Hand-over after the visit to the contract laboratory group

Their technicians fill racks of tubes and plates with the same reagent all day. They want a hand-operated repeating pipette: fill a disposable syringe tip once, then give equal doses, one for each press.

**Scope.** Over a family of tips from 0.5 to 50 mL it should cover 10 µL to 5 mL. Our job now is the handle and the 5 mL tip. The other tips, and an adapter for the two largest, follow separately.

**What they ask**
- Five doses from the 5 mL tip, 100 to 500 µL in equal steps, changed without tools.
- At least 40 of the smallest doses or 6 of the largest from one filling, after the first and last are thrown away.
- Mean dose within 0.5% with water at 20 °C, weighed as in ISO 8655.
- No longer than 350 mm with the tip, full or empty, because they work under a cabinet sash.
- No more than 120 g with an empty tip.
- A press takes no more than 25 N. Button and filling control survive 50 N.
- Tips changed by hand with no more than 30 N.
- Use at 15 to 40 °C with water and ethanol. The handle is wiped with detergent or isopropanol, never autoclaved.

**Must fit.** The trade's classic tip connection. The flange is 24 mm across and 4 mm thick. The piston head is 10 mm across, with two ring grooves 2.8 and 1.8 mm wide and 0.8 mm deep, flanks at 45°. With the tip empty, their centres lie 8.8 and 12.5 mm above the flange's underside. No standard is published, so check against bought tips.

**Business.** 20,000 a year, at a factory cost of 18 euros or less with one tip.

**Who makes it.** We have a tool room, presses for plastics, a small clean room and an assembly line. Regular suppliers cover machining, sheet metal, die casting, sintered and injection-moulded metal, springs, rubber, printing, plating and standard hardware.

The designer's answer:

**How far the piston moves for a dose**

I choose a tooth pitch of 1 mm and give the tip a bore of 100 mm², which is 11.28 mm across. One tooth is then 100 µL, and five teeth are 500 µL. Half that area would double the 49 mm dosing stroke. Barrel and handle would each grow by 49 mm, to over 400 mm in all. Twice the area would need 0.5 mm teeth, and an error of 0.01 mm would cost 2 µL instead of 1.

A mean error of 0.5% allows the bore to be only 0.028 mm off (0.5% × 11.28 / 2). So one polished core forms the bore, and it has no draft.

**Filling without growing longer**

The obvious way to fill is to pull the button up. The pipette is 308 mm long, and a knob raised by 49 mm would make it 357 mm, over the limit. Instead, a slider on the front lifts a rack, and the rack carries a holder that grips the piston. The length stays the same, full or empty.

The rack runs in front of the tip's axis, so the piston's drag tries to tilt it. Its front guide faces therefore lie in one plane, from 40 to 117.5 mm above the foot.

**One press, five doses**

The button drives a pawl down the rack. An adjustable stop under the button could set the dose, but the pawl would then rest in the teeth and block the rack on filling. I put a cup round the pawl instead. Its wall holds the pawl clear of the rack at rest. Each of five notches lets it out 1 mm higher than the last. The button always travels 8.5 mm to the same floor boss, and the rack moves only for the last 1 to 5 mm.

A dial in the head turns the cup through a long sleeve, 30° a click. A 3 mm ball in 45° notches holds the setting.

The same turn sets a fill stop under the cup. Its steps allow 49, 48, 48, 48 or 45 mm, always a whole number of doses. That gives 49 doses at the smallest setting and 9 at the largest.

**A hard thumb on a small tooth**

The worst press is 50 N. The pawl, 3 mm wide, overlaps a tooth by 0.55 mm, so the contact carries 50 / 1.65 = 30 MPa at every hard press. I don't want acetal teeth to wear under that, so rack and pawl are stainless steel. The pawl leans 21°, which puts 54 N along it. At its neck, 0.9 by 3 mm, bending and compression add up to about 130 MPa, little for hardened 420, which yields at well over 1000 MPa.

The return spring has a rate of 0.6 N/mm and is compressed 16.4 mm at the end of the stroke, which gives 9.8 N. I estimate 7 N more for the piston's lip and the brake.

**A tip that must not shift**

End play of 0.1 mm in the flange would be 10 µL, a tenth of the smallest dose. A plain groove can't promise less with bought tips. So the flange slides in sideways under a horseshoe of 0.35 mm spring steel, which I estimate presses with 19 N. With friction of 0.3 on two faces, sliding takes about 11 N, plus the climb over a 0.2 mm ridge.

The piston's head enters two ribbed jaws in the same move, and a lever closes sprung fingers round them. Meanwhile a 5 mm ball holds the carriage down, in a pocket 1.5 mm past the last dose. Elsewhere the same ball is the brake that keeps the rack still while the pawl returns.

**Shell, materials and processes**

Even thinned to a 2 mm wall, an aluminium grip would take about 26 cm³ and weigh 70 g. In ABS, with walls of about 3 mm, it weighs about 40 g. The difference would take the pipette to about 135 g, so body and cap are ABS.

At 20,000 a year all plastic pieces but the label are injection moulded.
- **Body:** two long cores meet at a shelf and need 0.6° of draft, except on the rack's running faces.
- **Carrier, cup, sleeve and fill stop:** acetal, because they slide. The cup's notches run out through its floor so that the tool can open.
- **Holder, lever and button:** PA6. The holder's jaws and the lever's arms must flex.
- **Rack and pawl:** metal injection moulded. Milling fifty teeth would take a large bite out of 18 euros. The rack is left as sintered, then drilled and tapped.
- **Flange spring:** stamped and formed. The dose label is die cut.
- **Tip:** a PP barrel and an HDPE piston, which suit water and ethanol. The piston's lip is 0.25 to 0.35 mm thick and stands 0.16 mm over the bore on the diameter, so it should seal without a rubber ring. A leak test must show it.

**Bought parts**

Two 2.9 × 9.5 and one 2.2 × 6.5 mm tapping screws, one M2.5 × 5 screw, a 2 × 8 mm pin, two 2 × 10 mm grooved pins, and balls of 3 and 5 mm. The four coil springs are wound to order.

**Order of assembly**

1. Set the cup on the shelf and screw the fill stop to it from below.
2. Join holder, rack, lever, brake spring and ball, and slide them in from the foot.
3. Press the pins into the rack and the slider onto them.
4. Drop in the return spring, the carrier with its pawl, the sleeve, the detent and the dial.
5. Fit and screw the cap, screw on the button, and snap in the insert that hides the screw.
6. Add the label and the flange spring, then a tip.

**Check against the brief**

- **Doses:** met, 100 to 500 µL in five steps.
- **Doses per filling:** met, 47 of the smallest (40 asked) and 7 of the largest (6 asked) after two are discarded.
- **Mean error of 0.5%:** to be tested by weighing. The bore could use up the whole allowance. So could the sintered rack's pitch, commonly true to 0.3 to 0.5%. The bore's core must be corrected to suit measured racks. At 40 °C the bore's growth adds about 0.4%.
- **Length:** met, 308 mm of 350 in every state.
- **Mass:** met, 105 g of 120.
- **Press under 25 N:** about 17 N, and perhaps 20 N at the stop. To be tested.
- **50 N on button and slider:** pawl and tooth are worked out above. The rest of both load paths, such as the shelf, the jaws, the holder's lug and the slider pins, is to be tested.
- **Tip change under 30 N:** estimated at 20 to 25 N, to be tested.
- **Tip connection:** met on the given sizes (flange 24 × 4 mm, ring centres at 8.8 and 12.5 mm). Bought tips must still be measured.
- **Temperature and liquids:** the tip's materials suit them. Wiping stressed ABS with isopropanol or detergent is to be tested.
- **Cost:** not costed. Pieces and assembly must be priced against the 18 euros. Moulded metal, snap fits and only four screws serve it.

These weak spots stay open:
- Nothing locks out a short last dose after a part fill or a change of setting. It needs a lockout, unless the group says a warning will do.
- Turning the dial up with a full tip pushes out as much as 0.4 mL. I must ask them whether the dial needs a lock.
- The nozzle keeps about 0.3 mL that the piston can't sweep. Whether they can spare it is also to be asked.
- The pawl crosses a tooth's crest with an estimated 0.3 mm to spare and a scatter of 0.2 mm. This is the first thing to measure. If it falls short, the cup's notches must move.

design.py (build123d, millimetres) builds the pieces and their assembly, and ends with product, the parts list, where each made piece names the folder of its shop programs. Its other words: bodies: what moves as one, the first standing still; joins: how the copies of a body hold; joints: a tree, each at 0 in the pose drawn; after: joints that move first; holds_by: the pair that keeps a setting, or hand, or load; stops: copies that meet at the end of a range; loops: pins that close a linkage; followers: pushed along until they touch; springs: their two ends; order: each copy with the way it comes from, and how far; show: about six seconds of the product at work; stands: false if it is held, hung or bolted down; comes_out: pulls right out; along: threaded on before the wire is fixed; pushed: stays until it is moved on; bends: pressed aside as the other moves; limbs: a latch, tab or flap that bends as part of its piece; yearly: how many are made in a year; spec: the ratings, loads, sizes and flows of such a product. Part 1 of 2:

FILE: design.py
"""Manual repeating stepper pipette with a full 5 mL syringe tip, set to dose 1."""
from math import asin, atan2, cos, degrees, pi, radians, sin, sqrt, tan

from build123d import *


# Heights count from the underside of the foot. The slider faces -y.
FOOT = 110  # the foot above the nozzle's end
DRAFT = 0.6
SLOPE = tan(radians(DRAFT))
UP, DOWN = (Align.CENTER, Align.CENTER, Align.MIN), (Align.CENTER, Align.CENTER, Align.MAX)
ABOVE, BELOW = UP[1:], DOWN[1:]

# Dosing
PITCH, TEETH, TOOTH_DEPTH = 1, 49, 0.7
OVERRUN = 1.5  # from the end of the last dose down into the carriage's detent
FILL, STROKE = TEETH * PITCH + OVERRUN, 8.5
PLAY = 0.15  # a side, between mouldings that run or slip together
SETTINGS, CLICK = 5, 30  # degrees a click
DIAL_TURN = CLICK * (SETTINGS - 1)
BORE = 2 * sqrt(100 / PITCH / pi)  # 100 microlitres a tooth

# Body. An oval is: back centre y, back radius, corner centre x and y, corner, side and front radius
GRIP = (0, 13.7, 6, -14.5, 4, 60, 40)
RIM = (12, 17, 2.5, -8, 15.8, 33, 20)
FOOT_OVAL = (0, 15.8, 10, -14, 4, 60, 900)
UPPER_BORE = (0, 11.2, 6.5, -15, 0.5, 40, 900)  # at the shelf
LOWER_BORE = (0, 10, 6.5, -15, 0.5, 40, 900)  # at the shelf
FLARE = [(150, 0), (154, 0.03), (157, 0.11), (160, 0.29), (162.5, 0.57), (164, 0.82), (165, 1)]  # height, share of the way to the rim
DECK, LIP_H, SKIRT_T, BEAD, BEAD_FLANK = 167.6, 1.4, 1.4, 0.25, 30
SHELF, SHELF_T = 95, 2.5
FRONT, FOOT_H, FOOT_FRONT = 19, 12.5, 9.5
LEDGE, GROOVE_H, GROOVE_W, MOUTH_W, ENTRY_W = 3.5, 5.5, 24.3, 21.6, 25.8
WINDOW_Y, WINDOW_W, BACK_WINDOW_Y, POST_W = -3.3, 5.4, 5.5, 15
GROOVE_LEAN = 0.08  # draft of the groove's and the windows' walls
RIDGE_Y, RIDGE_H = WINDOW_Y - WINDOW_W / 2, 0.2  # the flange clicks in behind it
CUTAWAY_Y, CUTAWAY_Z, CUTAWAY_SLOPE = -8.5, 32, 0.52
SLOT_W, SLOT_Z, SLOT_TOP = 11.4, 94, 156.5
LEVER_SLOT_W, LEVER_SLOT_TOP = 10.3, 74
GROOVES, GROOVE_Z, GROOVE_PITCH, GROOVE_ARC = 16, 57, 6.3, 202
LABEL_Z, LABEL_H, LABEL_T, LABEL_ARC, LABEL_CORNER = 14.8, 35.4, 0.2, 188, 2

# Cap, from the body's deck
SKIRT, BRIM, ROOF, CAP_H = FLARE[-1][0] - DECK, 1.7, 8.4, 10.2
DOME_Y, DOME_A, DOME_B, DOME_LEAN, DOME_T = 1.8, 19.3, 21, 0.5, 1.5
TUBE_D, TUBE_END = 15, -9.5
CAP_SCREW_Y, CAP_SCREW_Z, CAP_BOSS_D, CAP_BOSS_Z = 19.8, -3.2, 4.6, -2  # a 2.2 tapping screw from below

# Dial and detent
DIAL_Z, DIAL_R, DIAL_LAND, DIAL_RIBS = 169, 17.2, 0.6, 48
TICK_R = 11
DIAL_H = DECK + ROOF - DIAL_Z
DETENT_R, DETENT_BALL, DETENT_FLOOR, DETENT_ARC = 14.8, 3, 162, 24
DETENT_WAY, REST_WAY, DIAL_SEAT = 60, 215, DIAL_Z - 0.3  # directions of the ball and of the rest opposite
DETENT_YX = DETENT_R * sin(radians(DETENT_WAY)), DETENT_R * cos(radians(DETENT_WAY))
NOTCH_W, NOTCH_DEPTH, NOTCH_FLANK = 2.8, 1, 45  # silicone grease on the ball and the dial's running faces
DETENT_Z = DIAL_Z + NOTCH_W / 2 * tan(radians(NOTCH_FLANK)) - DETENT_BALL / 2 / cos(radians(NOTCH_FLANK))
KEYS, KEY_H = [(0, 30), (150, 20)], 4  # direction and width; they fit one way

# Button
BUTTON_Z, BUTTON_R, BUTTON_H, FLUTE_Z, FLUTES = 187, 9.4, 8.5, 5, 48
STEM_D, STEM_L, INSERT_R, INSERT_H = 11.6, 16.5, 8.9, 2.7
SOCKET_D, SOCKET_H, STEM_FLOOR, INSERT_SEAT = 8.4, 3, 2, 7.7
SOCKET_FLAT, INSERT_BEAD, INSERT_BEAD_Z = 3.3, 0.3, -1.6
PILOT_D, SCREW_HOLE_D = 2.3, 3.1  # for 2.9 tapping screws

# Rack, cam, pawl and carrier
RACK_Y, RACK_Z, RACK_L, RACK_W, RACK_T = -15.3, 79, 78, 13, 1.8
RIB_W, RIB_T, RACK_THREAD = 9, 2.9, 2.5
RAIL_X, RAIL_Z = RIB_W / 2 + 0.5, 40  # where the body's rails for the rack begin
RAIL_RISE = 20  # the front rails run on above the shelf, past the pawl
STROKE_END = 101  # where the pawl leaves the tooth that it drove
CAM_Z, CAM_R, CAM_WALL, CAM_H, CAM_FLOOR = SHELF + SHELF_T, 10.9, 1, 15.5, 1.8
HUB_D, HUB_L, HUB_FLAT, BOSS_H, SEAT_D, SEAT_OUT = 7, 5.3, 2.6, 6, 6.9, 9.4
SLEEVE_Z, SLEEVE_R, SLEEVE_WALL = CAM_Z + CAM_H, 11.1, 1.1
SLEEVE_L = DIAL_Z - 0.7 - SLEEVE_Z
STOP_Z, STOP_R, STOP_T, STOP_HUB = SHELF - 0.3, 9.7, 2, 3.8
STEP_W, STEP_LAND = 2, (-3, 5)  # a step is level for these degrees about its setting
PAWL_W, PAWL_Y, PAWL_L, PAWL_RAMP, PAWL_EYE = 3, -7.5, 13.25, 52, 2
PAWL_OUT = asin((PAWL_Y - RACK_Y - RIB_T - 0.15) / PAWL_L)  # in a tooth, clear of its root
PAWL_IN = asin((sqrt((CAM_R - CAM_WALL + 0.1) ** 2 - (PAWL_W / 2) ** 2) + PAWL_Y) / PAWL_L)  # on the cam's wall
PAWL_Z = STROKE_END + STROKE + PAWL_L * cos(PAWL_OUT)
NOTCH_Z = STROKE_END + 2.45  # a notch's edge lies its number of teeth above this
PAWL_SPRING_Y, PAWL_SPRING_Z = -4.5, -5
COLLAR_Z, COLLAR_R, SPRING_TOP, WING_T, WING_TOP = 4, 9.7, 12, 2, DECK + 2
PIN_D, PIN_L, PIN_HOLE_D, FORK_W = 2, 8, 2.1, 6.4

# Slider
SLIDER_W, SLIDER_H, SLIDER_T, SLIDER_RIDGE = 13, 25.3, 4.8, 10.4
SLIDER_Y, SLIDER_Z, SLIDER_RIBS, RIB_PITCH = -FRONT - 0.2, 155.3, 6, 2.1
TONGUE_H, PIN_X, PIN_Z, GROOVED_L = SLIDER_Z - SLOT_Z - FILL, 3, 147.5, 10

# Holder and lever, from the lever's pivot
PIVOT_Y, PIVOT_Z, STUD_D, STUD_L, LEVER_OPEN = -3, 78.5, 3, 1.5, 55
HOLDER_W, HOLDER_BOTTOM, JAW_END, JAW_Y, JAW_T = 13.2, -7.5, -18, 5.2, 1.5
BRAKE_Z, BRAKE_BALL, RACK_WALL, HOLDER_TOP, LUG_Y = 5.5, 5, 2.4, 7, -5.6
TRACK_DEPTH, POCKET_DEPTH, POCKET_RAMP = 0.3, 0.9, 30  # the brake ball's track in the body
TAIL_Y, TAIL_H, TAIL_LIFT = 0.6, 6.8, 0.8  # the detent of the open lever
CHEEK_IN, CHEEK_OUT, CHEEK_END, FINGER_TOP, CATCH_Y = 7.2, 9, -17.5, -13, 6.3
BRIDGE_Y = -JAW_Y - PIVOT_Y
LEVER_W, LEVER_TOP, LEVER_END, LEVER_RIBS = 8.4, -11, -33.5, 7
LEVER_FACE = [(-18.2, -14), (-22.4, -21.5), (-28.4, -27.3)]

# Tip: no standard is published for its flange and head, and bought tips must be measured against them
FLANGE_D, FLANGE_T, BARREL_D, TICK_ARC = 24, 4, 13.1, 60
BARREL_Z, NOZZLE_D, PISTON_Z = 47, (2.7, 5.8), 48.2  # from the nozzle's end
ROD_D, ROD_WALL, PISTON_L = 10, 1.5, 80.4
SEAL_PRESS, SEAL_T, SEAL_L, SEAL_Z = 0.16, (0.25, 0.35), 1, 0.1  # on the diameter; wall at edge and root, length, crest
RINGS, RING_DEPTH = ((-15.7, 2.8), (-12, 1.8)), 0.8  # height from the lever's pivot, and width: they mate one way only

# Flange spring
LEAF_T, LEAF_BEND, LEAF_R, LEAF_W = 0.35, 1.4, 11.6, 2.4
LEAF_END, LEAF_FRONT, LEAF_KNEE, LEAF_BACK, LEAF_PRESS = -8.2, -6.6, 3, 9.5, 0.55  # 19 N on the flange
LEAF_STOP = LEDGE + FLANGE_T + LEAF_T + 0.3  # pads over the knees end their lift before they take a set
LEAF_RISE = GROOVE_H - FLANGE_T - LEAF_T + LEAF_PRESS
LEAF_LEAD = atan2(LEAF_RISE, LEAF_KNEE - LEAF_FRONT)
TAB_CATCH, TAB_Y, TAB_W, TAB_H = 0.45, -2.9, 4.2, 4.2
TAB_X = ENTRY_W / 2 + TAB_CATCH - LEAF_T / 2
EAR_W, EAR_H, SLIT_W, SLIT_Y = 0.7, 1.7, 0.5, -4.9
TOE_X = ENTRY_W / 2  # its ends lie against the groove's walls, so that neither tab can leave its window

# Coil springs: wire, outside, active coils, free length, fitted length
BRAKE_Y = LOWER_BORE[1] + (SHELF - PIVOT_Z - BRAKE_Z) * SLOPE + TRACK_DEPTH - BRAKE_BALL / 2
BRAKE_SEAT = RACK_Y + RIB_T + RACK_WALL + RACK_THREAD  # on the rack screw's head
SPRINGS = {
    "return": (0.7, 6.5, 18, 42.5, PAWL_Z + SPRING_TOP - CAM_Z - CAM_FLOOR),
    "pawl": (0.2, 2.5, 5, 6, PAWL_SPRING_Y - PAWL_Y),
    "detent": (0.3, 2.9, 4, 7.2, DETENT_Z - 0.96 - DETENT_FLOOR),
    "brake": (0.5, 4.5, 12, 22, BRAKE_Y - 1.79 - BRAKE_SEAT),
}


def oval(sizes, grow=0, z=0):
    """Six tangent arcs: a round back, two sides, two corners and a front."""
    yb, rb, xc, yc, rc, rs, rf = sizes
    back, corner = Vector(0, yb, z), Vector(xc, yc, z)
    span, way = (corner - back).length, (corner - back).normalized()
    along = (span**2 + (rs - rb) ** 2 - (rs - rc) ** 2) / (2 * span)
    side = back + way * along + Vector(way.Y, -way.X) * sqrt((rs - rb) ** 2 - along**2)
    front = Vector(0, yc + sqrt((rf - rc) ** 2 - xc**2), z)
    a, b, c = (back - side).normalized(), (corner - side).normalized(), (corner - front).normalized()
    right = [centre + out.normalized() * (r + grow) for centre, r, out in ((back, rb, a), (side, rs, a + b), (corner, rc, b), (corner, rc, b + c), (corner, rc, c))]
    ring = [back + (0, rb + grow), *(Vector(-p.X, p.Y, z) for p in right), front - (0, rf + grow), *right[::-1]]
    return Face(Wire([Edge.make_three_point_arc(ring[i - 2], ring[i - 1], ring[i]) for i in range(1, 12, 2)]))


def sector(r0, r1, z0, z1, direction, width):
    """A piece of a ring about Z, centred on a direction."""
    section = Face(Wire.make_polygon([(r0, 0, z0), (r1, 0, z0), (r1, 0, z1), (r0, 0, z1)]))
    return Solid.revolve(section.rotate(Axis.Z, direction - width / 2), width, Axis.Z)


def grip_rib(length):
    with BuildPart(mode=Mode.PRIVATE) as rib:
        Cylinder(0.6, length, rotation=(0, 90, 0))
        fillet(rib.edges().filter_by(GeomType.CIRCLE), 0.45)
    return rib.part


def bore(sizes, narrow, wide):
    """The room of one of the body's long cores, between two heights."""
    length = abs(wide - narrow)
    room = Solid.extrude_taper(oval(sizes, length * SLOPE), (0, 0, length), DRAFT)
    return (room.mirror(Plane.XY) if wide > narrow else room).translate((0, 0, wide))


def slots():
    """The rooms of the body's two front slots."""
    with BuildPart(mode=Mode.PRIVATE) as rooms:
        with BuildSketch(Plane.XZ.offset(FRONT - 5)):
            with Locations((0, SLOT_Z)):
                Rectangle(SLOT_W, SLOT_TOP - SLOT_Z, align=ABOVE)
            with Locations((0, CUTAWAY_Z)):
                Rectangle(LEVER_SLOT_W, LEVER_SLOT_TOP - CUTAWAY_Z, align=ABOVE)
        extrude(amount=30, taper=-DRAFT)
    return rooms.part


def cutaway():
    """The room through which the tip goes in."""
    with BuildPart(mode=Mode.PRIVATE) as room:
        with BuildSketch(Plane.YZ):
            Polygon((CUTAWAY_Y, 0), (CUTAWAY_Y, CUTAWAY_Z), (CUTAWAY_Y - 35, CUTAWAY_Z + 35 * CUTAWAY_SLOPE), (CUTAWAY_Y - 35, 0))
        extrude(amount=FOOT_OVAL[1] + 1, both=True)
    return room.part


def rails():
    """The body's guides for the rack: before and beside it under the shelf, before and behind it above. Only their running faces have no draft."""
    with BuildPart(mode=Mode.PRIVATE) as guides:
        with BuildSketch(Plane.XY.offset(CAM_Z)):
            with Locations(*[(side * (RAIL_X + 3), RACK_Y + 1) for side in (-1, 1)]):
                Rectangle(6, 2.8, align=ABOVE)
        extrude(amount=SLOT_TOP - CAM_Z, taper=DRAFT)
        split(bisect_by=Plane.ZX.offset(RACK_Y + RACK_T + PLAY))
        with Locations((0, RACK_Y - PLAY, CAM_Z)):  # in one plane with the lower rails, so that the rack can't rock
            Box(RACK_W + 4, 2, RAIL_RISE, align=(Align.CENTER, Align.MAX, Align.MIN))
        with BuildSketch(Plane.XY.offset(RAIL_Z)):
            with Locations((0, RACK_Y - PLAY)):
                Rectangle(RACK_W + 4, 3)
                Rectangle(RACK_W + 2 * PLAY, RACK_T, align=ABOVE, mode=Mode.SUBTRACT)
                Rectangle(RIB_W, 3, mode=Mode.SUBTRACT)
        extrude(amount=SHELF - RAIL_Z)
    return guides.part


def track():
    """The groove that fits the brake ball. Below the last dose it ramps into a pocket, which holds the carriage down for a tip change."""
    r, edge = BRAKE_BALL / 2 + 0.2, PIVOT_Z + BRAKE_Z - TEETH * PITCH
    depths = [(0, POCKET_DEPTH + 1), (LEDGE - 1, POCKET_DEPTH), (edge - POCKET_DEPTH / tan(radians(POCKET_RAMP)), POCKET_DEPTH), (edge, 0), (SHELF, 0)]
    return Solid.make_loft([Wire.make_circle(r, Plane((0, LOWER_BORE[1] + (SHELF - z) * SLOPE + TRACK_DEPTH + more - r, z))) for z, more in depths], ruled=True)


def flange_groove():
    """The room for the tip's flange, with two windows for the spring's tabs and two that leave a post behind the flange."""
    r, roof, crest, jamb, lean = FOOT_OVAL[1] + 1, LEDGE + GROOVE_H, LEDGE + RIDGE_H, RIDGE_Y + WINDOW_W, GROOVE_LEAN
    with BuildPart(mode=Mode.PRIVATE) as groove:
        with BuildSketch(Plane.YZ.offset(GROOVE_W / 2)) as section:  # the ledge's lead-in and ridge, and the roof's pad
            Polygon((-FOOT_FRONT, LEDGE - 2), (RIDGE_Y - 0.3, crest), (RIDGE_Y, crest), (RIDGE_Y + 0.8, LEDGE), (r, LEDGE), (r, roof),
                    (LEAF_KNEE + 2, roof), (LEAF_KNEE + 0.5, LEAF_STOP), (LEAF_KNEE - 0.5, LEAF_STOP), (LEAF_KNEE - 2, roof), (-FOOT_FRONT, roof))
        extrude(amount=-GROOVE_W / 2)
        extrude(section.sketch, r - GROOVE_W / 2, taper=-1)
        with BuildSketch():
            Polygon((0, -FOOT_FRONT), (ENTRY_W / 2, -FOOT_FRONT), (ENTRY_W / 2, RIDGE_Y), (r, RIDGE_Y - lean), (r, jamb + lean), (GROOVE_W / 2, jamb), (GROOVE_W / 2, LEAF_KNEE),
                    (GROOVE_W / 2 + lean, BACK_WINDOW_Y), (r, BACK_WINDOW_Y - lean), (r, r), (POST_W / 2, r), (POST_W / 2, FLANGE_D / 2 + lean), (0, FLANGE_D / 2))
        extrude(amount=FOOT_H, mode=Mode.INTERSECT)
        mirror(about=Plane.YZ)
    return groove.part


def lip(deck, play=0):
    """The body's beaded lip, which the cap's skirt snaps over."""
    crest = oval(RIM, -SKIRT_T - play, deck - LIP_H)
    with BuildPart(mode=Mode.PRIVATE) as beaded:
        extrude(oval(RIM, -SKIRT_T - BEAD - play, deck + SKIRT), -SKIRT)
        extrude(crest, LIP_H, taper=degrees(atan2(BEAD, LIP_H)))
        extrude(crest, -LIP_H / 2, taper=BEAD_FLANK)
    return beaded.part


def make_body():
    play = 0.02
    waist = -SKIRT_T - BEAD - play
    with BuildPart() as body:
        extrude(oval(GRIP), FLARE[0][0])
        loft([oval([a + (b - a) * share for a, b in zip(GRIP, RIM)], share * waist, z) for z, share in FLARE])
        add(lip(DECK, play))
        # Finger grooves and the label's recess, round the back
        with BuildPart(mode=Mode.PRIVATE) as groove:
            with BuildSketch(Plane.XZ.rotated((0, 0, 90 - GROOVE_ARC / 2))):
                with Locations((GRIP[1] + 0.85, 0)):
                    Circle(1.3)
            revolve(axis=Axis.Z, revolution_arc=GROOVE_ARC)
        with Locations(*[(0, 0, GROOVE_Z + i * GROOVE_PITCH) for i in range(GROOVES)]):
            add(groove.part, mode=Mode.SUBTRACT)
        add(sector(GRIP[1] - LABEL_T, GRIP[1] + 1, LABEL_Z - 0.3, LABEL_Z + LABEL_H + 0.3, 90, LABEL_ARC + 2), mode=Mode.SUBTRACT)
        add(cutaway(), mode=Mode.SUBTRACT)
        with BuildPart() as foot:
            with BuildSketch():
                add(oval(FOOT_OVAL))
                split(bisect_by=Plane.XZ.offset(FOOT_FRONT), keep=Keep.BOTTOM)
            extrude(amount=FOOT_H)
            fillet(foot.edges().group_by(Axis.Z)[-1].filter_by(GeomType.CIRCLE), 1.8)
            fillet(foot.faces().sort_by(Axis.Y)[0].edges().group_by(Axis.Z)[1], 1)
            with Locations((0, CUTAWAY_Y, 0)):
                Box(ENTRY_W, 5, FOOT_H, align=(Align.CENTER, Align.MAX, Align.MIN), mode=Mode.SUBTRACT)
        # Rooms below and above the shelf, the hollow of the head, and the shelf's holes
        add(bore(LOWER_BORE, SHELF, 0) - rails(), mode=Mode.SUBTRACT)
        add(bore(UPPER_BORE, CAM_Z, DECK) - rails(), mode=Mode.SUBTRACT)
        add(track(), mode=Mode.SUBTRACT)
        bosses = [sector(DETENT_R - 2.7, DETENT_R + 2.7, DECK - 10, DIAL_SEAT, DETENT_WAY, DETENT_ARC), sector(13.8, 16.6, DECK - 10, DIAL_SEAT, REST_WAY, 8)]
        pad = Solid.make_cylinder(CAP_BOSS_D / 2 + 1.3, 10, Plane((0, CAP_SCREW_Y, DECK + CAP_BOSS_Z - 10)))
        add(loft([oval(GRIP, -3.5, DECK - 10), oval(RIM, -3.5, DECK)], ruled=True, mode=Mode.PRIVATE) - [*bosses, pad], mode=Mode.SUBTRACT)
        with BuildSketch(Plane.XY.offset(SHELF)):
            Circle(HUB_D / 2 + 0.1)
            with Locations((0, RACK_Y - PLAY)):
                Rectangle(RACK_W + 2 * PLAY, RACK_T + 2 * PLAY, align=ABOVE)
                Rectangle(2 * RAIL_X, RIB_T + TOOTH_DEPTH + 0.7, align=ABOVE)
        extrude(amount=SHELF_T, mode=Mode.SUBTRACT)
        # Detent boss, whose flanks end the dial's turn, a rest for the dial, and the seat of the cap's screw
        add([boss.split(Plane.XY.offset(DECK)) for boss in bosses])
        with Locations((0, CAP_SCREW_Y, DECK + CAP_SCREW_Z)):
            Cylinder(CAP_BOSS_D / 2, 10, align=DOWN, mode=Mode.SUBTRACT)
            Cylinder(1.2, CAP_BOSS_Z - CAP_SCREW_Z, align=UP, mode=Mode.SUBTRACT)
        with Locations((*DETENT_YX[::-1], DETENT_FLOOR)):
            Cone(DETENT_BALL / 2 + 0.05, DETENT_BALL / 2 + 0.13, DIAL_Z - DETENT_FLOOR, align=UP, mode=Mode.SUBTRACT)
        add(slots(), mode=Mode.SUBTRACT)
        fillet(body.edges().sort_by_distance((0, 2 - FRONT, CUTAWAY_Z + 4))[:2], 2.5)
        # Groove for the tip's flange, and the mouth below it
        add(flange_groove(), mode=Mode.SUBTRACT)
        with BuildSketch():
            Polygon((0, 0), (0, CUTAWAY_Y), (ENTRY_W / 2, CUTAWAY_Y), (MOUTH_W / 2, CUTAWAY_Y + 0.7), (MOUTH_W / 2, 0))
            mirror(about=Plane.YZ)
        extrude(amount=LEDGE + RIDGE_H, mode=Mode.SUBTRACT)
    return body.part


def dome(low, high, inset=0):
    """The cap's oval cone between two heights."""
    less = [(z, inset + (z - BRIM) * DOME_LEAN) for z in (low, high)]
    return Solid.make_loft([Wire(Edge.make_ellipse(DOME_A - d, DOME_B - d, Plane((0, DOME_Y, z)))) for z, d in less], ruled=True)


def dial_room():
    """The cone in which the dial turns, under the cap."""
    r = DIAL_R + 2 * PLAY + (DIAL_Z + DIAL_LAND - DECK) * DOME_LEAN
    return Solid.make_cone(r, r - ROOF * DOME_LEAN, ROOF)


def make_head_cap():
    with BuildPart() as cap:
        extrude(oval(RIM, 0, SKIRT + 0.6), BRIM - SKIRT - 0.6, taper=7)
        fillet(cap.edges().group_by(Axis.Z)[-1], 1.8)
        extrude(oval(RIM, -0.3, SKIRT), 0.6, taper=-degrees(atan2(0.3, 0.6)))
        with BuildPart() as crown:
            add(dome(BRIM - 0.2, CAP_H))
            fillet(crown.edges().sort_by(Axis.Z)[-1], 5)
        add(dome(-1, ROOF, DOME_T), mode=Mode.SUBTRACT)
        add([dial_room(), lip(0)], mode=Mode.SUBTRACT)
        # Boss for the screw
        seat = Plane((0, CAP_SCREW_Y, CAP_BOSS_Z))
        add(Solid.make_cone(CAP_BOSS_D / 2, CAP_BOSS_D / 2 + 0.2, 12, seat) & dome(CAP_BOSS_Z, ROOF, 0.8))
        add(Solid.make_cone(0.9, 0.8, 5.8, seat), mode=Mode.SUBTRACT)
        # Window for the thumb
        with BuildSketch(Plane.XY.offset(BRIM)) as window:
            Polygon((0, -2), (-20, -14.5), (-20, -25), (20, -25), (20, -14.5))
            Circle(DIAL_R - DIAL_H * DOME_LEAN, mode=Mode.SUBTRACT)
            fillet(window.vertices().group_by(Axis.Y)[-1], 1.5)
        extrude(amount=CAP_H, mode=Mode.SUBTRACT)
        # Tube that guides the stem, carries the dial, and keys and stops the carrier
        with Locations((0, 0, TUBE_END)):
            Cone(TUBE_D / 2 - (ROOF - TUBE_END) * SLOPE, TUBE_D / 2, ROOF - TUBE_END, align=UP)
            Cone(STEM_D / 2 + PLAY + (CAP_H - TUBE_END) * SLOPE, STEM_D / 2 + PLAY, CAP_H - TUBE_END, align=UP, mode=Mode.SUBTRACT)
        with BuildSketch(Plane.XY.offset(TUBE_END)):
            Rectangle(TUBE_D + 1, WING_T + 0.35)
        extrude(amount=WING_TOP - DECK - TUBE_END, taper=DRAFT, mode=Mode.SUBTRACT)
        # Window over the dial's ticks
        with BuildSketch(Plane.XY.offset(ROOF)):
            with Locations((0, TICK_R)):
                RectangleRounded(4, 4, 1)
        extrude(amount=CAP_H - ROOF, mode=Mode.SUBTRACT)
    return cap.part


def make_dial():
    web, hub = DIAL_H - 1.6, (9.3, 10.9)
    with BuildPart() as dial:
        with BuildSketch(Plane.XZ):
            Polygon((TUBE_D / 2 + PLAY, DIAL_H), (TUBE_D / 2 + PLAY, web), (hub[0] - 0.1, web), (hub[0], 0), (hub[1], 0), (hub[1] + 0.1, web),
                    (12.6, web), (13.6, 0), (DIAL_R, 0), (DIAL_R, DIAL_LAND), (DIAL_R - (DIAL_H - DIAL_LAND) * DOME_LEAN, DIAL_H))
        revolve(axis=Axis.Z)
        flute = Solid.make_cylinder(0.6, 10, Plane((DIAL_R + 0.25 + (DIAL_LAND + 1) * DOME_LEAN, 0, -1), z_dir=(-DOME_LEAN, 0, 1)))
        with PolarLocations(0, DIAL_RIBS, start_angle=180 / DIAL_RIBS):
            add(flute, mode=Mode.SUBTRACT)
        # A detent notch and one to five ticks for each setting; keys and end lugs
        for i in range(SETTINGS):
            with BuildSketch(Plane.YZ.rotated((0, 0, DETENT_WAY - i * CLICK)).offset(DETENT_R - 2)):
                Trapezoid(NOTCH_W, NOTCH_DEPTH, NOTCH_FLANK, align=ABOVE)
            extrude(amount=3.5, mode=Mode.SUBTRACT)
            with Locations(Rot(0, 0, -i * CLICK) * Pos(0, TICK_R, DIAL_H)), GridLocations(0.7, 0, i + 1, 1):
                Box(0.35, 2.4, 0.3, align=DOWN, mode=Mode.SUBTRACT)
        for direction, width in KEYS:
            add(sector(*hub, -KEY_H, 0, direction, width))
        for direction in (DETENT_WAY + DETENT_ARC / 2 + 5, DETENT_WAY - DIAL_TURN - DETENT_ARC / 2 - 5):
            add(sector(DETENT_R - 1, DETENT_R + 1.5, -1.7, 0, direction, 10))
    return dial.part


def insert_bead(r):
    """Outline of the bead by which the insert snaps into the button, from the top down."""
    return [(r, 0), (r, INSERT_BEAD_Z + 0.5), (r + INSERT_BEAD, INSERT_BEAD_Z), (r, INSERT_BEAD_Z - 1.3)]


def make_button():
    socket, r, hole = SOCKET_H - STEM_L, STEM_D / 2, SCREW_HOLE_D / 2
    with BuildPart() as button:
        with BuildSketch(Plane.XZ):
            Polygon((hole, socket), (SOCKET_D / 2, socket), (SOCKET_D / 2, -STEM_L), (r - STEM_L * SLOPE, -STEM_L), (r, 0), (7.7, 0), (8.2, 0.4),
                    (BUTTON_R, FLUTE_Z), (BUTTON_R - 0.1, BUTTON_H), *[(x, BUTTON_H + z) for x, z in insert_bead(INSERT_SEAT)], (6.6, 1.8),
                    (4, 1.8), (3.8, socket + STEM_FLOOR), (hole, socket + STEM_FLOOR))
        revolve(axis=Axis.Z)
        with BuildSketch(Plane.XY.offset(-STEM_L)):  # a flat keys it to the carrier
            Circle(SOCKET_D / 2 + 0.5)
            split(bisect_by=Plane.XZ.offset(SOCKET_FLAT))
        extrude(amount=SOCKET_H)
        with Locations((0, 0, FLUTE_Z)), PolarLocations(BUTTON_R + 0.1, FLUTES, start_angle=180 / FLUTES):
            Cone(0.35, 0.5, BUTTON_H - FLUTE_Z, align=UP, mode=Mode.SUBTRACT)
    return button.part


def make_button_insert():
    seat = INSERT_SEAT - 0.02
    with BuildPart() as insert:
        with BuildSketch(Plane.XZ):
            with BuildLine():
                Polyline((0, INSERT_H), (0, 1.1), (seat - 1.2, 0.7), (seat - 1, INSERT_BEAD_Z - 1.3), *insert_bead(seat)[::-1], (INSERT_R, 0), (INSERT_R, 0.4))
                shoulder = RadiusArc((INSERT_R, 0.4), (6, INSERT_H - 0.4), -3.8)
                TangentArc((0, INSERT_H), shoulder @ 1, tangent=(1, 0))
            make_face()
        revolve(axis=Axis.Z)
    return insert.part


def make_pawl_carrier():
    """Its origin lies level with the pawl's pin."""
    end, top = CAM_Z + BOSS_H + STROKE - PAWL_Z, BUTTON_Z - STEM_L + SOCKET_H - PAWL_Z
    wings = WING_TOP - PAWL_Z - COLLAR_Z
    with BuildPart() as carrier:
        with Locations((0, 0, COLLAR_Z)):
            Cylinder(COLLAR_R, 2, align=UP)
            Cone(SOCKET_D / 2 - PLAY + (top - COLLAR_Z) * SLOPE, SOCKET_D / 2 - PLAY, top - COLLAR_Z, align=UP)
            Cone(SEAT_OUT / 2 - (COLLAR_Z - end) * SLOPE, SEAT_OUT / 2, COLLAR_Z - end, align=DOWN)
        with BuildSketch(Plane.XY.offset(COLLAR_Z)):
            Rectangle(TUBE_D + 2 * wings * SLOPE - 0.5, WING_T + 2 * wings * SLOPE - 0.15)
        extrude(amount=wings, taper=DRAFT)
        # Fork for the pawl, with the spring's seat and snug holes for the pin, which the sleeve keeps in
        with BuildSketch(Plane.XY.offset(COLLAR_Z)):
            with Locations((0, -1)):
                Rectangle(FORK_W, COLLAR_R, align=BELOW)
            with Locations((0, PAWL_SPRING_Y - 0.8)):
                Rectangle(PAWL_W + 0.2, COLLAR_R, align=BELOW, mode=Mode.SUBTRACT)
            Circle(COLLAR_R - 0.1, mode=Mode.INTERSECT)
        extrude(amount=PAWL_SPRING_Z - 2.5 - COLLAR_Z, taper=DRAFT)
        with Locations((0, PAWL_Y, 0)):
            Cylinder(PIN_D / 2, PIN_L, rotation=(0, 90, 0), mode=Mode.SUBTRACT)
        with Locations((0, PAWL_SPRING_Y, PAWL_SPRING_Z)):
            Cylinder(1.4, 2, rotation=(90, 0, 0), align=UP, mode=Mode.SUBTRACT)
        with Locations((0, PLAY - SOCKET_FLAT, top)):
            Box(SOCKET_D, 2, SOCKET_H + 0.3, align=(Align.CENTER, Align.MAX, Align.MAX), mode=Mode.SUBTRACT)
        with BuildSketch(Plane.XZ):
            Polygon((0, end), (SEAT_D / 2 + 0.15, end), (SEAT_D / 2 - 0.1, SPRING_TOP), (2.4, SPRING_TOP), (2.05, top - 9), (PILOT_D / 2, top - 9), (PILOT_D / 2, top), (0, top))
        revolve(axis=Axis.Z, mode=Mode.SUBTRACT)
    return carrier.part


def make_pawl():
    """Folded in against the cam's wall, whose edge runs on its ramp."""
    y, z = -PAWL_L * sin(PAWL_IN), -PAWL_L * cos(PAWL_IN)
    ramp = (y + 3.8 * cos(radians(PAWL_RAMP)), z + 3.8 * sin(radians(PAWL_RAMP)))
    with BuildPart() as pawl:
        with BuildSketch(Plane.YZ):
            Polygon((y, z), (y + 3.9, z + 0.75), (1.4, -10), (0, -6.6), (0, -3.2), (1.2, -1), (-1.9, 0), (-1.3, -5), ramp)
            Circle(PAWL_EYE)
            Circle(PIN_HOLE_D / 2, mode=Mode.SUBTRACT)
        extrude(amount=PAWL_W / 2, both=True)
        with Locations((0, 0, PAWL_SPRING_Z)):
            Cone(0.95, 0.7, 1, rotation=(-90, 0, 0), align=UP)
    return pawl.part


def make_dose_cam():
    """A cup whose wall has a notch for each dose."""
    inner, lean = CAM_R - CAM_WALL, CAM_H * SLOPE
    with BuildPart() as cam:
        with BuildSketch(Plane.XZ):
            Polygon((PILOT_D / 2, -HUB_L), (HUB_D / 2 - 0.4, -HUB_L), (HUB_D / 2, 0.4 - HUB_L), (HUB_D / 2, 0), (CAM_R, 0), (CAM_R + lean, CAM_H), (inner + lean, CAM_H), (inner, CAM_FLOOR),
                    (SEAT_OUT / 2 + 0.2, CAM_FLOOR), (SEAT_OUT / 2 + 0.1, BOSS_H), (SEAT_D / 2 + 0.1, BOSS_H), (SEAT_D / 2, CAM_FLOOR),
                    (2.4, CAM_FLOOR), (2.3, CAM_FLOOR + 3), (PILOT_D / 2, CAM_FLOOR + 3))
        revolve(axis=Axis.Z)
        for i in range(SETTINGS):
            add(sector(inner - 1, CAM_R + 1, 0, NOTCH_Z + (i + 1) * PITCH - CAM_Z, -90 - i * CLICK, CLICK), mode=Mode.SUBTRACT)
        for direction, width in KEYS:
            add(sector(inner + lean, CAM_R + lean, CAM_H, CAM_H + KEY_H, direction, width))
        with Locations((HUB_FLAT, 0, -HUB_L)):
            Box(2, HUB_D, HUB_L - SHELF_T, align=(Align.MIN, Align.CENTER, Align.MIN), mode=Mode.SUBTRACT)
    return cam.part


def make_drive_sleeve():
    """Carries the dial's turn down to the cam."""
    with BuildPart() as sleeve:
        for r, mode in ((SLEEVE_R, Mode.ADD), (SLEEVE_R - SLEEVE_WALL, Mode.SUBTRACT)):
            Cone(r, r - SLEEVE_L * SLOPE, SLEEVE_L, align=UP, mode=mode)
        for direction, width in KEYS:
            for z in (0, SLEEVE_L - KEY_H - 0.2):
                add(sector(SLEEVE_R - 3, SLEEVE_R + 1, z, z + KEY_H + 0.2, direction, width + 0.8), mode=Mode.SUBTRACT)
    return sleeve.part


def make_fill_stop():
    """Its steps shorten the fill to a whole number of doses; if the dial is turned up with the tip full, the ramps between them push the holder down."""
    edges = [(-90 - i * CLICK - angle, TEETH % (i + 1) * PITCH) for i in range(SETTINGS) for angle in STEP_LAND]
    with BuildPart() as stop:
        for direction, drop in edges:
            with BuildSketch(Plane.XZ.rotated((0, 0, direction))):
                with Locations((STOP_R - 0.1 - STEP_W / 2, -STOP_T / 2)):
                    Rectangle(STEP_W, STOP_T / 2 + drop, align=BELOW)
        loft(ruled=True)
        Cylinder(STOP_R, STOP_T, align=DOWN)
        Cylinder(HUB_D / 2 + 1.5, STOP_HUB, align=DOWN)
        with BuildSketch():
            Circle(HUB_D / 2 + 0.1)
            split(bisect_by=Plane.YZ.offset(HUB_FLAT + 0.1), keep=Keep.BOTTOM)
        extrude(amount=CAM_Z - HUB_L - STOP_Z, mode=Mode.SUBTRACT)
        Hole(SCREW_HOLE_D / 2)
    return stop.part


def make_rack(drilled=True):
    """Its origin lies at the foot of its front face."""
    with BuildPart() as rack:
        Box(RACK_W, RACK_T, RACK_L, align=(Align.CENTER, Align.MIN, Align.MIN))
        with BuildSketch(Plane.YZ):  # the spare lowest tooth meets the pawl if the rack stands too high
            tooth = [(RIB_T + TOOTH_DEPTH, -PITCH / 4), (RIB_T + TOOTH_DEPTH, 0), (RIB_T, 0)]
            teeth = [(y, z + STROKE_END - RACK_Z + (i + 1) * PITCH) for i in range(-1, TEETH) for y, z in tooth]
            Polygon((0, 0), (RIB_T, 0), (RIB_T, STROKE_END - RACK_Z - PITCH), *teeth, (RIB_T, RACK_L), (0, RACK_L))
        extrude(amount=RIB_W / 2, both=True)
        if drilled:
            with BuildSketch(Plane.XZ):
                with Locations((-PIN_X, PIN_Z - RACK_Z), (PIN_X, PIN_Z - RACK_Z)):
                    Circle(PIN_D / 2)
                with Locations((0, PIVOT_Z + BRAKE_Z - RACK_Z)):
                    Circle(RACK_THREAD / 2)  # M2.5
            extrude(amount=-RIB_T - TOOTH_DEPTH, mode=Mode.SUBTRACT)
    return rack.part


def make_fill_slider():
    """Its origin lies at the top of its back face."""
    reach = RACK_Y - SLIDER_Y
    with BuildPart() as slider:
        with BuildSketch(Plane.XZ) as outline:
            Rectangle(SLIDER_W, SLIDER_H, align=BELOW)
            fillet(outline.vertices().group_by(Axis.Y)[0], 4.5)
            fillet(outline.vertices().group_by(Axis.Y)[-1], 1.5)
        extrude(amount=SLIDER_RIDGE, taper=1.5)
        # Scoop for the thumb, under a round-nosed ridge
        with BuildSketch(Plane.YZ) as scoop:
            Polygon((-SLIDER_T, -SLIDER_H - 1), (-SLIDER_T, -7), (-SLIDER_RIDGE + 0.6, -4), (-SLIDER_RIDGE, 1), (-SLIDER_RIDGE - 2, 1), (-SLIDER_RIDGE - 2, -SLIDER_H - 1))
            fillet(scoop.vertices().sort_by_distance((-SLIDER_T, -7))[0], 5)
            fillet(scoop.vertices().sort_by_distance((-SLIDER_RIDGE + 0.6, -4))[0], 1.5)
        extrude(amount=SLIDER_W, both=True, mode=Mode.SUBTRACT)
        front = slider.edges().filter_by(lambda e: e.bounding_box().max.Y < -1)
        fillet(front - front.filter_by(Axis.X).sort_by(Axis.Z)[1:-1], 1)
        with Locations(*[(0, 0.1 - SLIDER_T, -10.3 - RIB_PITCH * i) for i in range(SLIDER_RIBS)]):
            add(grip_rib(8.5))
        # Tongue in the body's slot, coring and pin holes
        with BuildSketch(Plane.XZ):
            with Locations((0, -TONGUE_H)):
                Rectangle(SLOT_W - 0.8, TONGUE_H - 0.3, align=ABOVE)
        extrude(amount=-reach, taper=DRAFT)
        for z, width, height, floor in ((-2.3, 7.6, 1.5, 7.5), (-3.4, 7.6, 3.7, 2.8), (PIN_Z - SLIDER_Z, 1.6, 2.8, 1.5), (-17.5, 9, 11.5, 3)):
            with BuildSketch(Plane.XZ.offset(-reach)):
                with Locations((0, z)):
                    RectangleRounded(width, height, min(width, height) / 3)
            extrude(amount=reach + floor, taper=1, mode=Mode.SUBTRACT)
        with Locations(*[Pos(x, reach, PIN_Z - SLIDER_Z) * Rot(90, 0, 0) for x in (-PIN_X, PIN_X)]):
            Cylinder(PIN_D / 2 - 0.01, GROOVED_L - RIB_T + 0.3, align=UP, mode=Mode.SUBTRACT)
    return slider.part


def ring(r, z, width):
    """Outline of a groove in the piston's head, or of the jaw's rib that enters it."""
    return [(r, z - width / 2), (r - RING_DEPTH, z - width / 2 + RING_DEPTH), (r - RING_DEPTH, z + width / 2 - RING_DEPTH), (r, z + width / 2)]


def make_piston_holder():
    """Its origin lies on the tip's axis, level with the lever's pivot."""
    parting, x, seat = Plane.XZ.offset(-PIVOT_Y), HOLDER_W / 2, RACK_Y + RIB_T
    jaw, tube, back, crest = x - JAW_T, BRAKE_BALL / 2 + 1.7, LOWER_BORE[1] - 0.2, PIVOT_Y + CATCH_Y - 0.87
    with BuildPart() as holder:
        with BuildSketch(parting, mode=Mode.PRIVATE) as box:
            with Locations((0, HOLDER_BOTTOM)):
                Rectangle(HOLDER_W, HOLDER_TOP - HOLDER_BOTTOM, align=ABOVE)
        with BuildSketch(parting, mode=Mode.PRIVATE) as barrel:
            with Locations((0, BRAKE_Z)):
                Circle(tube)
        with BuildSketch(parting, mode=Mode.PRIVATE) as jaws:
            ribs = [p for z, width in RINGS for p in ring(jaw, z, width + 2 * jaw - ROD_D)]
            Polygon((x, JAW_END), (x, HOLDER_BOTTOM + 1), (jaw, HOLDER_BOTTOM + 1), *ribs[::-1], (jaw, JAW_END))
            mirror(about=Plane.YZ)
        for outline, front, rear in ((box, RACK_Y + RACK_T + 0.2, 7.2), (barrel, seat, back), (jaws, -JAW_Y, JAW_Y)):
            extrude(outline.sketch, PIVOT_Y - front, dir=(0, -1, 0), taper=DRAFT)
            extrude(outline.sketch, rear - PIVOT_Y, dir=(0, 1, 0), taper=DRAFT)
        add(sector(back, back + 2, 0, 2 * BRAKE_Z, 90, 70), mode=Mode.SUBTRACT)
        # The round-nosed lug that meets the fill stop
        with BuildSketch(Plane.XZ.offset(-LUG_Y)):
            nose = STOP_Z - STOP_T - PIVOT_Z - 0.8
            Polygon((-2.2, BRAKE_Z + 3), (2.2, BRAKE_Z + 3), (0.7, nose + 0.3), (-0.7, nose + 0.3))
            with Locations((0, nose)):
                Circle(0.8)
        extrude(amount=5, taper=DRAFT)
        # Ridges behind which the lever's tails click when it is open
        with BuildSketch(Plane.XY.offset(HOLDER_TOP)):
            peak = CHEEK_IN + PLAY + TAIL_LIFT
            Polygon((peak - 1.7, PIVOT_Y - 1.85), (peak, PIVOT_Y - 0.15), (peak, PIVOT_Y + 0.15), (peak - 1.7, PIVOT_Y + 1.35))
            mirror(about=Plane.YZ)
        extrude(amount=-2)
        # Pads that the lever's catches ride over, the ramps behind them on which the catches bear, and the lever's studs
        with BuildSketch(Plane.XY.offset(CHEEK_END)):
            Polygon((x - 0.3, -JAW_Y), (x + 0.5, PIVOT_Y), (x + 0.45, crest), (x - 0.3, crest + 1.3))
            mirror(about=Plane.YZ)
        extrude(amount=LEVER_TOP - CHEEK_END)
        with BuildSketch(Plane.XY.offset(JAW_END)):
            Polygon((x + 0.45, crest), (x - 0.3, crest + 1.3), (x - 0.35, JAW_Y), (x + 0.45, JAW_Y))
            mirror(about=Plane.YZ)
        extrude(amount=LEVER_TOP - JAW_END, mode=Mode.SUBTRACT)
        with Locations((0, PIVOT_Y, 0)):
            Cylinder(STUD_D / 2 + 1, 2 * CHEEK_IN, rotation=(0, 90, 0))
            Cylinder(STUD_D / 2, 2 * (CHEEK_IN + STUD_L), rotation=(0, 90, 0))
        with BuildSketch(Plane.XY):  # lead-in for the eyes
            end = CHEEK_IN + STUD_L
            Polygon((end - 0.7, PIVOT_Y - STUD_D / 2), (end, PIVOT_Y - 0.3), (end, PIVOT_Y - STUD_D / 2))
            mirror(about=Plane.YZ)
        extrude(amount=STUD_D / 2, both=True, mode=Mode.SUBTRACT)
        # The nose that the open lever meets
        with Locations((0, seat, RACK_Z - PIVOT_Z)):
            Box(RIB_W + 2, 2.1, 6, align=(Align.CENTER, Align.MAX, Align.MAX))
        with Locations(Pos(0, PIVOT_Y, 0) * Rot(-LEVER_OPEN, 0, 0) * Pos(0, 2, LEVER_TOP)):
            Box(20, 15, 5, align=(Align.CENTER, Align.MAX, Align.MAX), mode=Mode.SUBTRACT)
        # Seat of the rack, coring, bore of the brake, screw hole
        with BuildSketch(Plane.XY.offset(RACK_Z - PIVOT_Z)):
            with Locations((0, RACK_Y)):
                Rectangle(RIB_W + 2 * PLAY, RIB_T, align=ABOVE)
        extrude(amount=12, mode=Mode.SUBTRACT)
        with BuildSketch(Plane.XZ.offset(-back)):
            with Locations((0, HOLDER_BOTTOM + 1.8)):
                Rectangle(2 * jaw, 9.5, align=ABOVE)
            with Locations((0, BRAKE_Z)):
                Circle(tube - 0.2, mode=Mode.SUBTRACT)
                Circle(BRAKE_BALL / 2 + 0.1)
        extrude(amount=back - seat - RACK_WALL, taper=DRAFT, mode=Mode.SUBTRACT)
        with Locations((0, seat, BRAKE_Z)):
            Cylinder(RACK_THREAD / 2 + 0.1, 3 * RACK_WALL, rotation=(90, 0, 0), mode=Mode.SUBTRACT)
    return holder.part


def handle_core():
    """The hollow under the lever's handle."""
    with BuildPart(mode=Mode.PRIVATE) as core:
        with BuildSketch(Plane.XY.offset(LEVER_END - 15)):
            with Locations((0, BRIDGE_Y - 2.5)):
                Rectangle(LEVER_W - 3.2, 21.5, align=BELOW)
        extrude(amount=LEVER_TOP - 1.8 - LEVER_END + 15, taper=DRAFT)
        with BuildSketch(Plane.YZ):
            Polygon((-14.8, LEVER_TOP - 1.8), (-30, LEVER_TOP), (-30, -30), (-26.6, -28.5), (-20.8, -22.6), (-16.5, -15))
        extrude(amount=LEVER_W, both=True, mode=Mode.SUBTRACT)
    return core.part


def make_lock_lever():
    """Its origin lies on its pivot."""
    nose = LEVER_FACE[-1][0]
    with BuildPart() as lever:
        with BuildSketch(Plane.YZ) as side:
            with BuildLine():
                face = ThreePointArc(*LEVER_FACE)
                crest = TangentArc(face @ 0, (-13.3, LEVER_TOP), tangent=-(face % 0))
                Polyline(face @ 1, (nose, LEVER_END), (nose + 3, LEVER_END), (-12, CHEEK_END), (BRIDGE_Y, CHEEK_END), (BRIDGE_Y, LEVER_TOP), crest @ 1)
            make_face()
            fillet(side.vertices().filter_by(lambda v: v.X < nose + 4), 1.3)
        extrude(amount=LEVER_W / 2, both=True, taper=DRAFT)
        fillet(lever.edges().filter_by(lambda e: abs(e.center().X) > LEVER_W / 2 - 0.1 and e.center().Y < BRIDGE_Y - 1), 0.8)
        with Locations(*[Plane.YZ.from_local_coords(face @ (0.16 + 0.12 * i) + (0.1, -0.1)) for i in range(LEVER_RIBS)]):
            add(grip_rib(6))
        # Bridge, two arms with eyes and tails, and two fingers whose catches squeeze the jaws
        with BuildSketch(Plane.YZ):
            Polygon((BRIDGE_Y - 3, CHEEK_END), (BRIDGE_Y + 2, CHEEK_END), (CATCH_Y + 1.2, FINGER_TOP - 2.5), (CATCH_Y + 1.2, FINGER_TOP), (BRIDGE_Y, FINGER_TOP),
                    (BRIDGE_Y, LEVER_TOP - 1), (1.5, LEVER_TOP - 0.5), (3, -0.8), (-3.1, 0), (BRIDGE_Y - 3, LEVER_TOP))
            Circle(3.2)
            with Locations(Rot(0, 0, LEVER_OPEN) * Pos(TAIL_Y, 0)):
                RectangleRounded(2.2, TAIL_H, 0.6, align=(Align.MIN, Align.MIN))
            Circle(STUD_D / 2 + 0.1, mode=Mode.SUBTRACT)
        extrude(amount=CHEEK_OUT, both=True)
        with BuildSketch(Plane.XY.offset(LEVER_TOP)):
            Rectangle(2 * CHEEK_IN, 20)
        extrude(amount=20, taper=-DRAFT, mode=Mode.SUBTRACT)
        with BuildSketch(Plane.XY.offset(CHEEK_END)):
            lean = (LEVER_TOP - CHEEK_END) * SLOPE
            with Locations((0, BRIDGE_Y - lean)):
                Rectangle(2 * (CHEEK_IN + lean), 12, align=ABOVE)
            with Locations((-CHEEK_IN - 0.25, CATCH_Y), (CHEEK_IN + 0.25, CATCH_Y)):
                Circle(1.07, mode=Mode.SUBTRACT)
        extrude(amount=LEVER_TOP - CHEEK_END, taper=DRAFT, mode=Mode.SUBTRACT)
        with BuildSketch(Plane.XY.offset(CHEEK_END)):  # the fingers taper, to bend evenly
            Polygon((CHEEK_OUT, BRIDGE_Y), (CHEEK_OUT, CATCH_Y + 2), (CHEEK_OUT - 0.9, CATCH_Y + 2))
            mirror(about=Plane.YZ)
        extrude(amount=FINGER_TOP - CHEEK_END, mode=Mode.SUBTRACT)
        add(handle_core(), mode=Mode.SUBTRACT)
    return lever.part

def make_flange_spring():
    """A horseshoe, drawn free. Its flat back and ends bear under the groove's roof, and its knees on the flange; its tabs snap into the windows, and two ears stand in the bore."""
    low, high, inner = LEAF_T / 2, LEAF_T / 2 + LEAF_RISE, LEAF_R - LEAF_W
    slope = Plane((0, TAB_Y, low + (LEAF_KNEE - TAB_Y) * tan(LEAF_LEAD)), x_dir=(1, 0, 0), z_dir=(0, -cos(LEAF_LEAD), sin(LEAF_LEAD)))
    with BuildPart() as leaf:
        with BuildSketch(Plane.YZ):
            with BuildLine():
                FilletPolyline((LEAF_END, high), (LEAF_FRONT, high), (LEAF_KNEE, low), (LEAF_BACK, high), (LEAF_R + 1, high), radius=LEAF_BEND + low)
            trace(line_width=LEAF_T)
        extrude(amount=TOE_X)
        with BuildSketch():
            with Locations((0, -LEAF_R)):
                SlotCenterToCenter(2 * LEAF_R, 2 * LEAF_R, rotation=90)
                SlotCenterToCenter(2 * LEAF_R, 2 * inner, rotation=90, mode=Mode.SUBTRACT)
            with Locations((0, RIDGE_Y)):
                Rectangle(2 * TOE_X, LEAF_R / 2, align=BELOW)
            with Locations((0, SLIT_Y)):
                Rectangle(2 * (inner + EAR_W + SLIT_W), LEAF_R, align=BELOW, mode=Mode.SUBTRACT)
        extrude(amount=GROOVE_H, mode=Mode.INTERSECT)
        with BuildSketch(Plane.YZ.offset(inner)):
            with BuildLine():
                FilletPolyline((TAB_Y, slope.origin.Z), (LEAF_FRONT, high), (LEAF_FRONT, high + EAR_H), radius=LEAF_BEND + low)
            trace(line_width=LEAF_T)
        extrude(amount=EAR_W)
        with BuildSketch(slope):
            with BuildLine():
                FilletPolyline((LEAF_R - 1, 0), (TAB_X, 0), (TAB_X, -TAB_H), radius=LEAF_BEND + low)
            trace(line_width=LEAF_T)
        extrude(amount=TAB_W / 2, both=True)
        mirror(about=Plane.YZ)
    return leaf.part


def make_dose_label():
    with BuildPart() as label:
        add(sector(GRIP[1] - LABEL_T, GRIP[1], 0, LABEL_H, 90, LABEL_ARC))
        fillet(label.edges().filter_by(lambda e: e.length < 2 * LABEL_T), LABEL_CORNER)
    return label.part


def make_tip_barrel():
    """Its origin lies at the nozzle's end."""
    top, r, rim = FOOT + LEDGE + FLANGE_T, BARREL_D / 2, FLANGE_D / 2
    with BuildPart() as barrel:
        with BuildSketch(Plane.XZ):
            Polygon((0.4, 0), (0.8, 0), (NOZZLE_D[0] / 2, 2), (NOZZLE_D[1] / 2, BARREL_Z - 0.6), (r - 0.5, BARREL_Z), (r, BARREL_Z + 0.6), (r, top - 6.5),
                    (r + 0.4, top - 6.2), (r + 0.5, top - 1.2), (rim - 1.4, top - 1.2), (rim - 1.3, top - FLANGE_T), (rim - 0.05, top - FLANGE_T),
                    (rim, top - 0.5), (rim - 0.5, top), (BORE / 2 + 0.4, top), (BORE / 2, top - 1.5), (BORE / 2, PISTON_Z - RIDGE_H),
                    (NOZZLE_D[1] / 2 - 0.8, BARREL_Z + 0.4), (NOZZLE_D[0] / 2 - 0.65, 2))
        revolve(axis=Axis.Z)
        for direction in range(30, 360, 90):
            with BuildSketch(Plane.XZ.rotated((0, 0, direction))):
                Polygon((r - 0.3, top - 12), (9.3, top - FLANGE_T), (9.5, top - 1), (r - 0.3, top - 1))
            extrude(amount=0.4, both=True)
        # A tick for each millilitre
        for ml in range(6):
            z = PISTON_Z + ml * 10 * PITCH
            add(sector(r - 0.15, r + 1, z - 0.2, z + 0.2, 0, TICK_ARC), mode=Mode.SUBTRACT)
    return barrel.part


def make_tip_piston():
    """Its origin lies level with the edge of its thin, flared lip, and its cone fills the barrel's floor."""
    r, crest, root, core = ROD_D / 2, (BORE + SEAL_PRESS) / 2, BORE / 2 - PLAY, ROD_D / 2 - ROD_WALL
    rings = [p for z, width in RINGS for p in ring(r, FOOT + PIVOT_Z + z - PISTON_Z - FILL, width)]
    with BuildPart() as piston:
        with BuildSketch(Plane.XZ):
            Polygon((0, -0.5), (2, -0.5), (4.3, -0.15), (4.5, SEAL_L), (root - SEAL_T[1], SEAL_L), (crest - SEAL_T[0], 0), (crest - 0.05, 0), (crest, SEAL_Z),
                    (root, SEAL_L), (root, 4), (r, 4.5), *rings, (r, PISTON_L), (core, PISTON_L), (core - PISTON_L * SLOPE, 1.2), (0, 1.2))
        revolve(axis=Axis.Z)
    return piston.part


def make_spring(name):
    wire, outside, _, _, fitted = SPRINGS[name]
    with BuildPart() as spring:
        Cylinder(outside / 2, fitted, align=UP)
        Hole(outside / 2 - wire)
    return spring.part


def make_screw(d, length, head_d, head_h):
    with BuildPart() as screw:
        Cylinder(head_d / 2, head_h, align=UP)
        Cylinder(d / 2, length, align=DOWN)
    return screw.part


def at(z, y=0, x=0):
    """A place in the product, from its height above the foot."""
    return Vector(x, y, FOOT + z)


if __name__ == "__main__":
    to_back, upward = Rot(-90, 0, 0), Rot(180, 0, 0)
    assembly = Compound(children=[
        Pos(at(0)) * make_body(),  # Body-1
        Pos(at(DECK)) * make_head_cap(),  # Head cap-1
        Pos(at(DECK + CAP_SCREW_Z, CAP_SCREW_Y)) * upward * make_screw(2.2, 6.5, 4.2, 1.8),  # Cap screw-1
        Pos(at(LABEL_Z)) * make_dose_label(),  # Dose label-1
        Pos(at(LEDGE + FLANGE_T - LEAF_PRESS)) * make_flange_spring(),  # Flange spring-1
        Pos(at(DIAL_Z)) * make_dial(),  # Dial-1
        Pos(at(SLEEVE_Z)) * make_drive_sleeve(),  # Drive sleeve-1
        Pos(at(CAM_Z)) * make_dose_cam(),  # Dose cam-1
        Pos(at(STOP_Z)) * make_fill_stop(),  # Fill stop-1
        Pos(at(STOP_Z - STOP_HUB)) * upward * make_screw(2.9, 9.5, 5.5, 2.4),  # Stop screw-1
        Pos(at(DETENT_Z, *DETENT_YX)) * Solid.make_sphere(DETENT_BALL / 2),  # Detent ball-1
        Pos(at(DETENT_FLOOR, *DETENT_YX)) * make_spring("detent"),  # Detent spring-1
        Pos(at(BUTTON_Z)) * make_button(),  # Button-1
        Pos(at(BUTTON_Z + BUTTON_H)) * make_button_insert(),  # Button insert-1
        Pos(at(BUTTON_Z - STEM_L + SOCKET_H + STEM_FLOOR)) * make_screw(2.9, 9.5, 5.5, 2.4),  # Button screw-1
        Pos(at(PAWL_Z)) * make_pawl_carrier(),  # Pawl carrier-1
        Pos(at(PAWL_Z, PAWL_Y)) * make_pawl(),  # Pawl-1
        Pos(at(PAWL_Z, PAWL_Y, -PIN_L / 2)) * Rot(0, 90, 0) * Solid.make_cylinder(PIN_D / 2, PIN_L),  # Pawl pin-1
        Pos(at(PAWL_Z + PAWL_SPRING_Z, PAWL_Y)) * to_back * make_spring("pawl"),  # Pawl spring-1
        Pos(at(CAM_Z + CAM_FLOOR)) * make_spring("return"),  # Return spring-1
        Pos(at(RACK_Z, RACK_Y)) * make_rack(),  # Rack-1
        Pos(at(SLIDER_Z, SLIDER_Y)) * make_fill_slider(),  # Fill slider-1
        *[Pos(at(PIN_Z, RACK_Y + RIB_T - GROOVED_L, x)) * to_back * Solid.make_cylinder(PIN_D / 2, GROOVED_L) for x in (-PIN_X, PIN_X)],  # Slider pin
        Pos(at(PIVOT_Z)) * make_piston_holder(),  # Piston holder-1
        Pos(at(PIVOT_Z + BRAKE_Z, RACK_Y + RIB_T + RACK_WALL)) * to_back * make_screw(RACK_THREAD, 5, 4.5, 2.5),  # Rack screw-1
        Pos(at(PIVOT_Z + BRAKE_Z, BRAKE_SEAT)) * to_back * make_spring("brake"),  # Brake spring-1
        Pos(at(PIVOT_Z + BRAKE_Z, BRAKE_Y)) * Solid.make_sphere(BRAKE_BALL / 2),  # Brake ball-1
        Pos(at(PIVOT_Z, PIVOT_Y)) * make_lock_lever(),  # Lock lever-1
        Location() * make_tip_barrel(),  # Tip barrel-1
        Pos(0, 0, PISTON_Z + FILL) * make_tip_piston(),  # Tip piston-1
    ])

WHITE, BLUE, STEEL = "#f1efe9 plastic", "#7fbce4 plastic", "stainless steel"
X, Y, Z, FRONTWARD, DOWNWARD = [1, 0, 0], [0, 1, 0], [0, 0, 1], [0, -1, 0], [0, 0, -1]
SIDES = {"left": -1, "right": 1}
TIP_OUT, LOADING = 25, {"fill": -FILL, "lever": LEVER_OPEN}
CLAMP, BRAKE, SEAL = ["Lock lever-1", "Piston holder-1"], ["Brake ball-1", "Body-1"], ["Tip piston-1", "Tip barrel-1"]
LEAF = ["Flange spring-1", "Tip barrel-1"]
# What the hand grips, where, and what resists
SLIDER = "Fill slider-1", at(SLIDER_Z - 2, SLIDER_Y - 7), ["Brake spring-1", BRAKE, SEAL]
LEVER = "Lock lever-1", at(PIVOT_Z - 30, PIVOT_Y - 27), [CLAMP]
TIP = "Tip barrel-1", at(-12, -BARREL_D / 2), [LEAF]


def made(material, finish, *names, **more):
    return {name: {"folder": name.lower().replace(" ", "_"), "material": material, "finish": finish, **more} for name in names}


def put(copy, way, travel, **more):
    return {"put": [copy], "from": way, "travel": travel, **more}


def act(name, joint, start, end, grip, place, by, curve):
    return {"act": name, "joint": joint, "from": start, "to": end, "grip": grip, "at": place, "hold": "Body-1", "by": by, "curve": curve, "source": "worked"}


def press(teeth):
    return [{"move": {"button": STROKE - teeth * PITCH - 0.2}, "seconds": 0.2}, {"move": {"button": STROKE}, "seconds": 0.1 + teeth / 4, "steady": True},
            {"move": {"button": 0}, "seconds": 0.4}]


product = {
    # This tip gives 100 to 500 µL; the other tips and the adapter of the two largest are left out
    "name": "Manual repeating stepper pipette, 10 µL to 5 mL",
    "yearly": 20000,
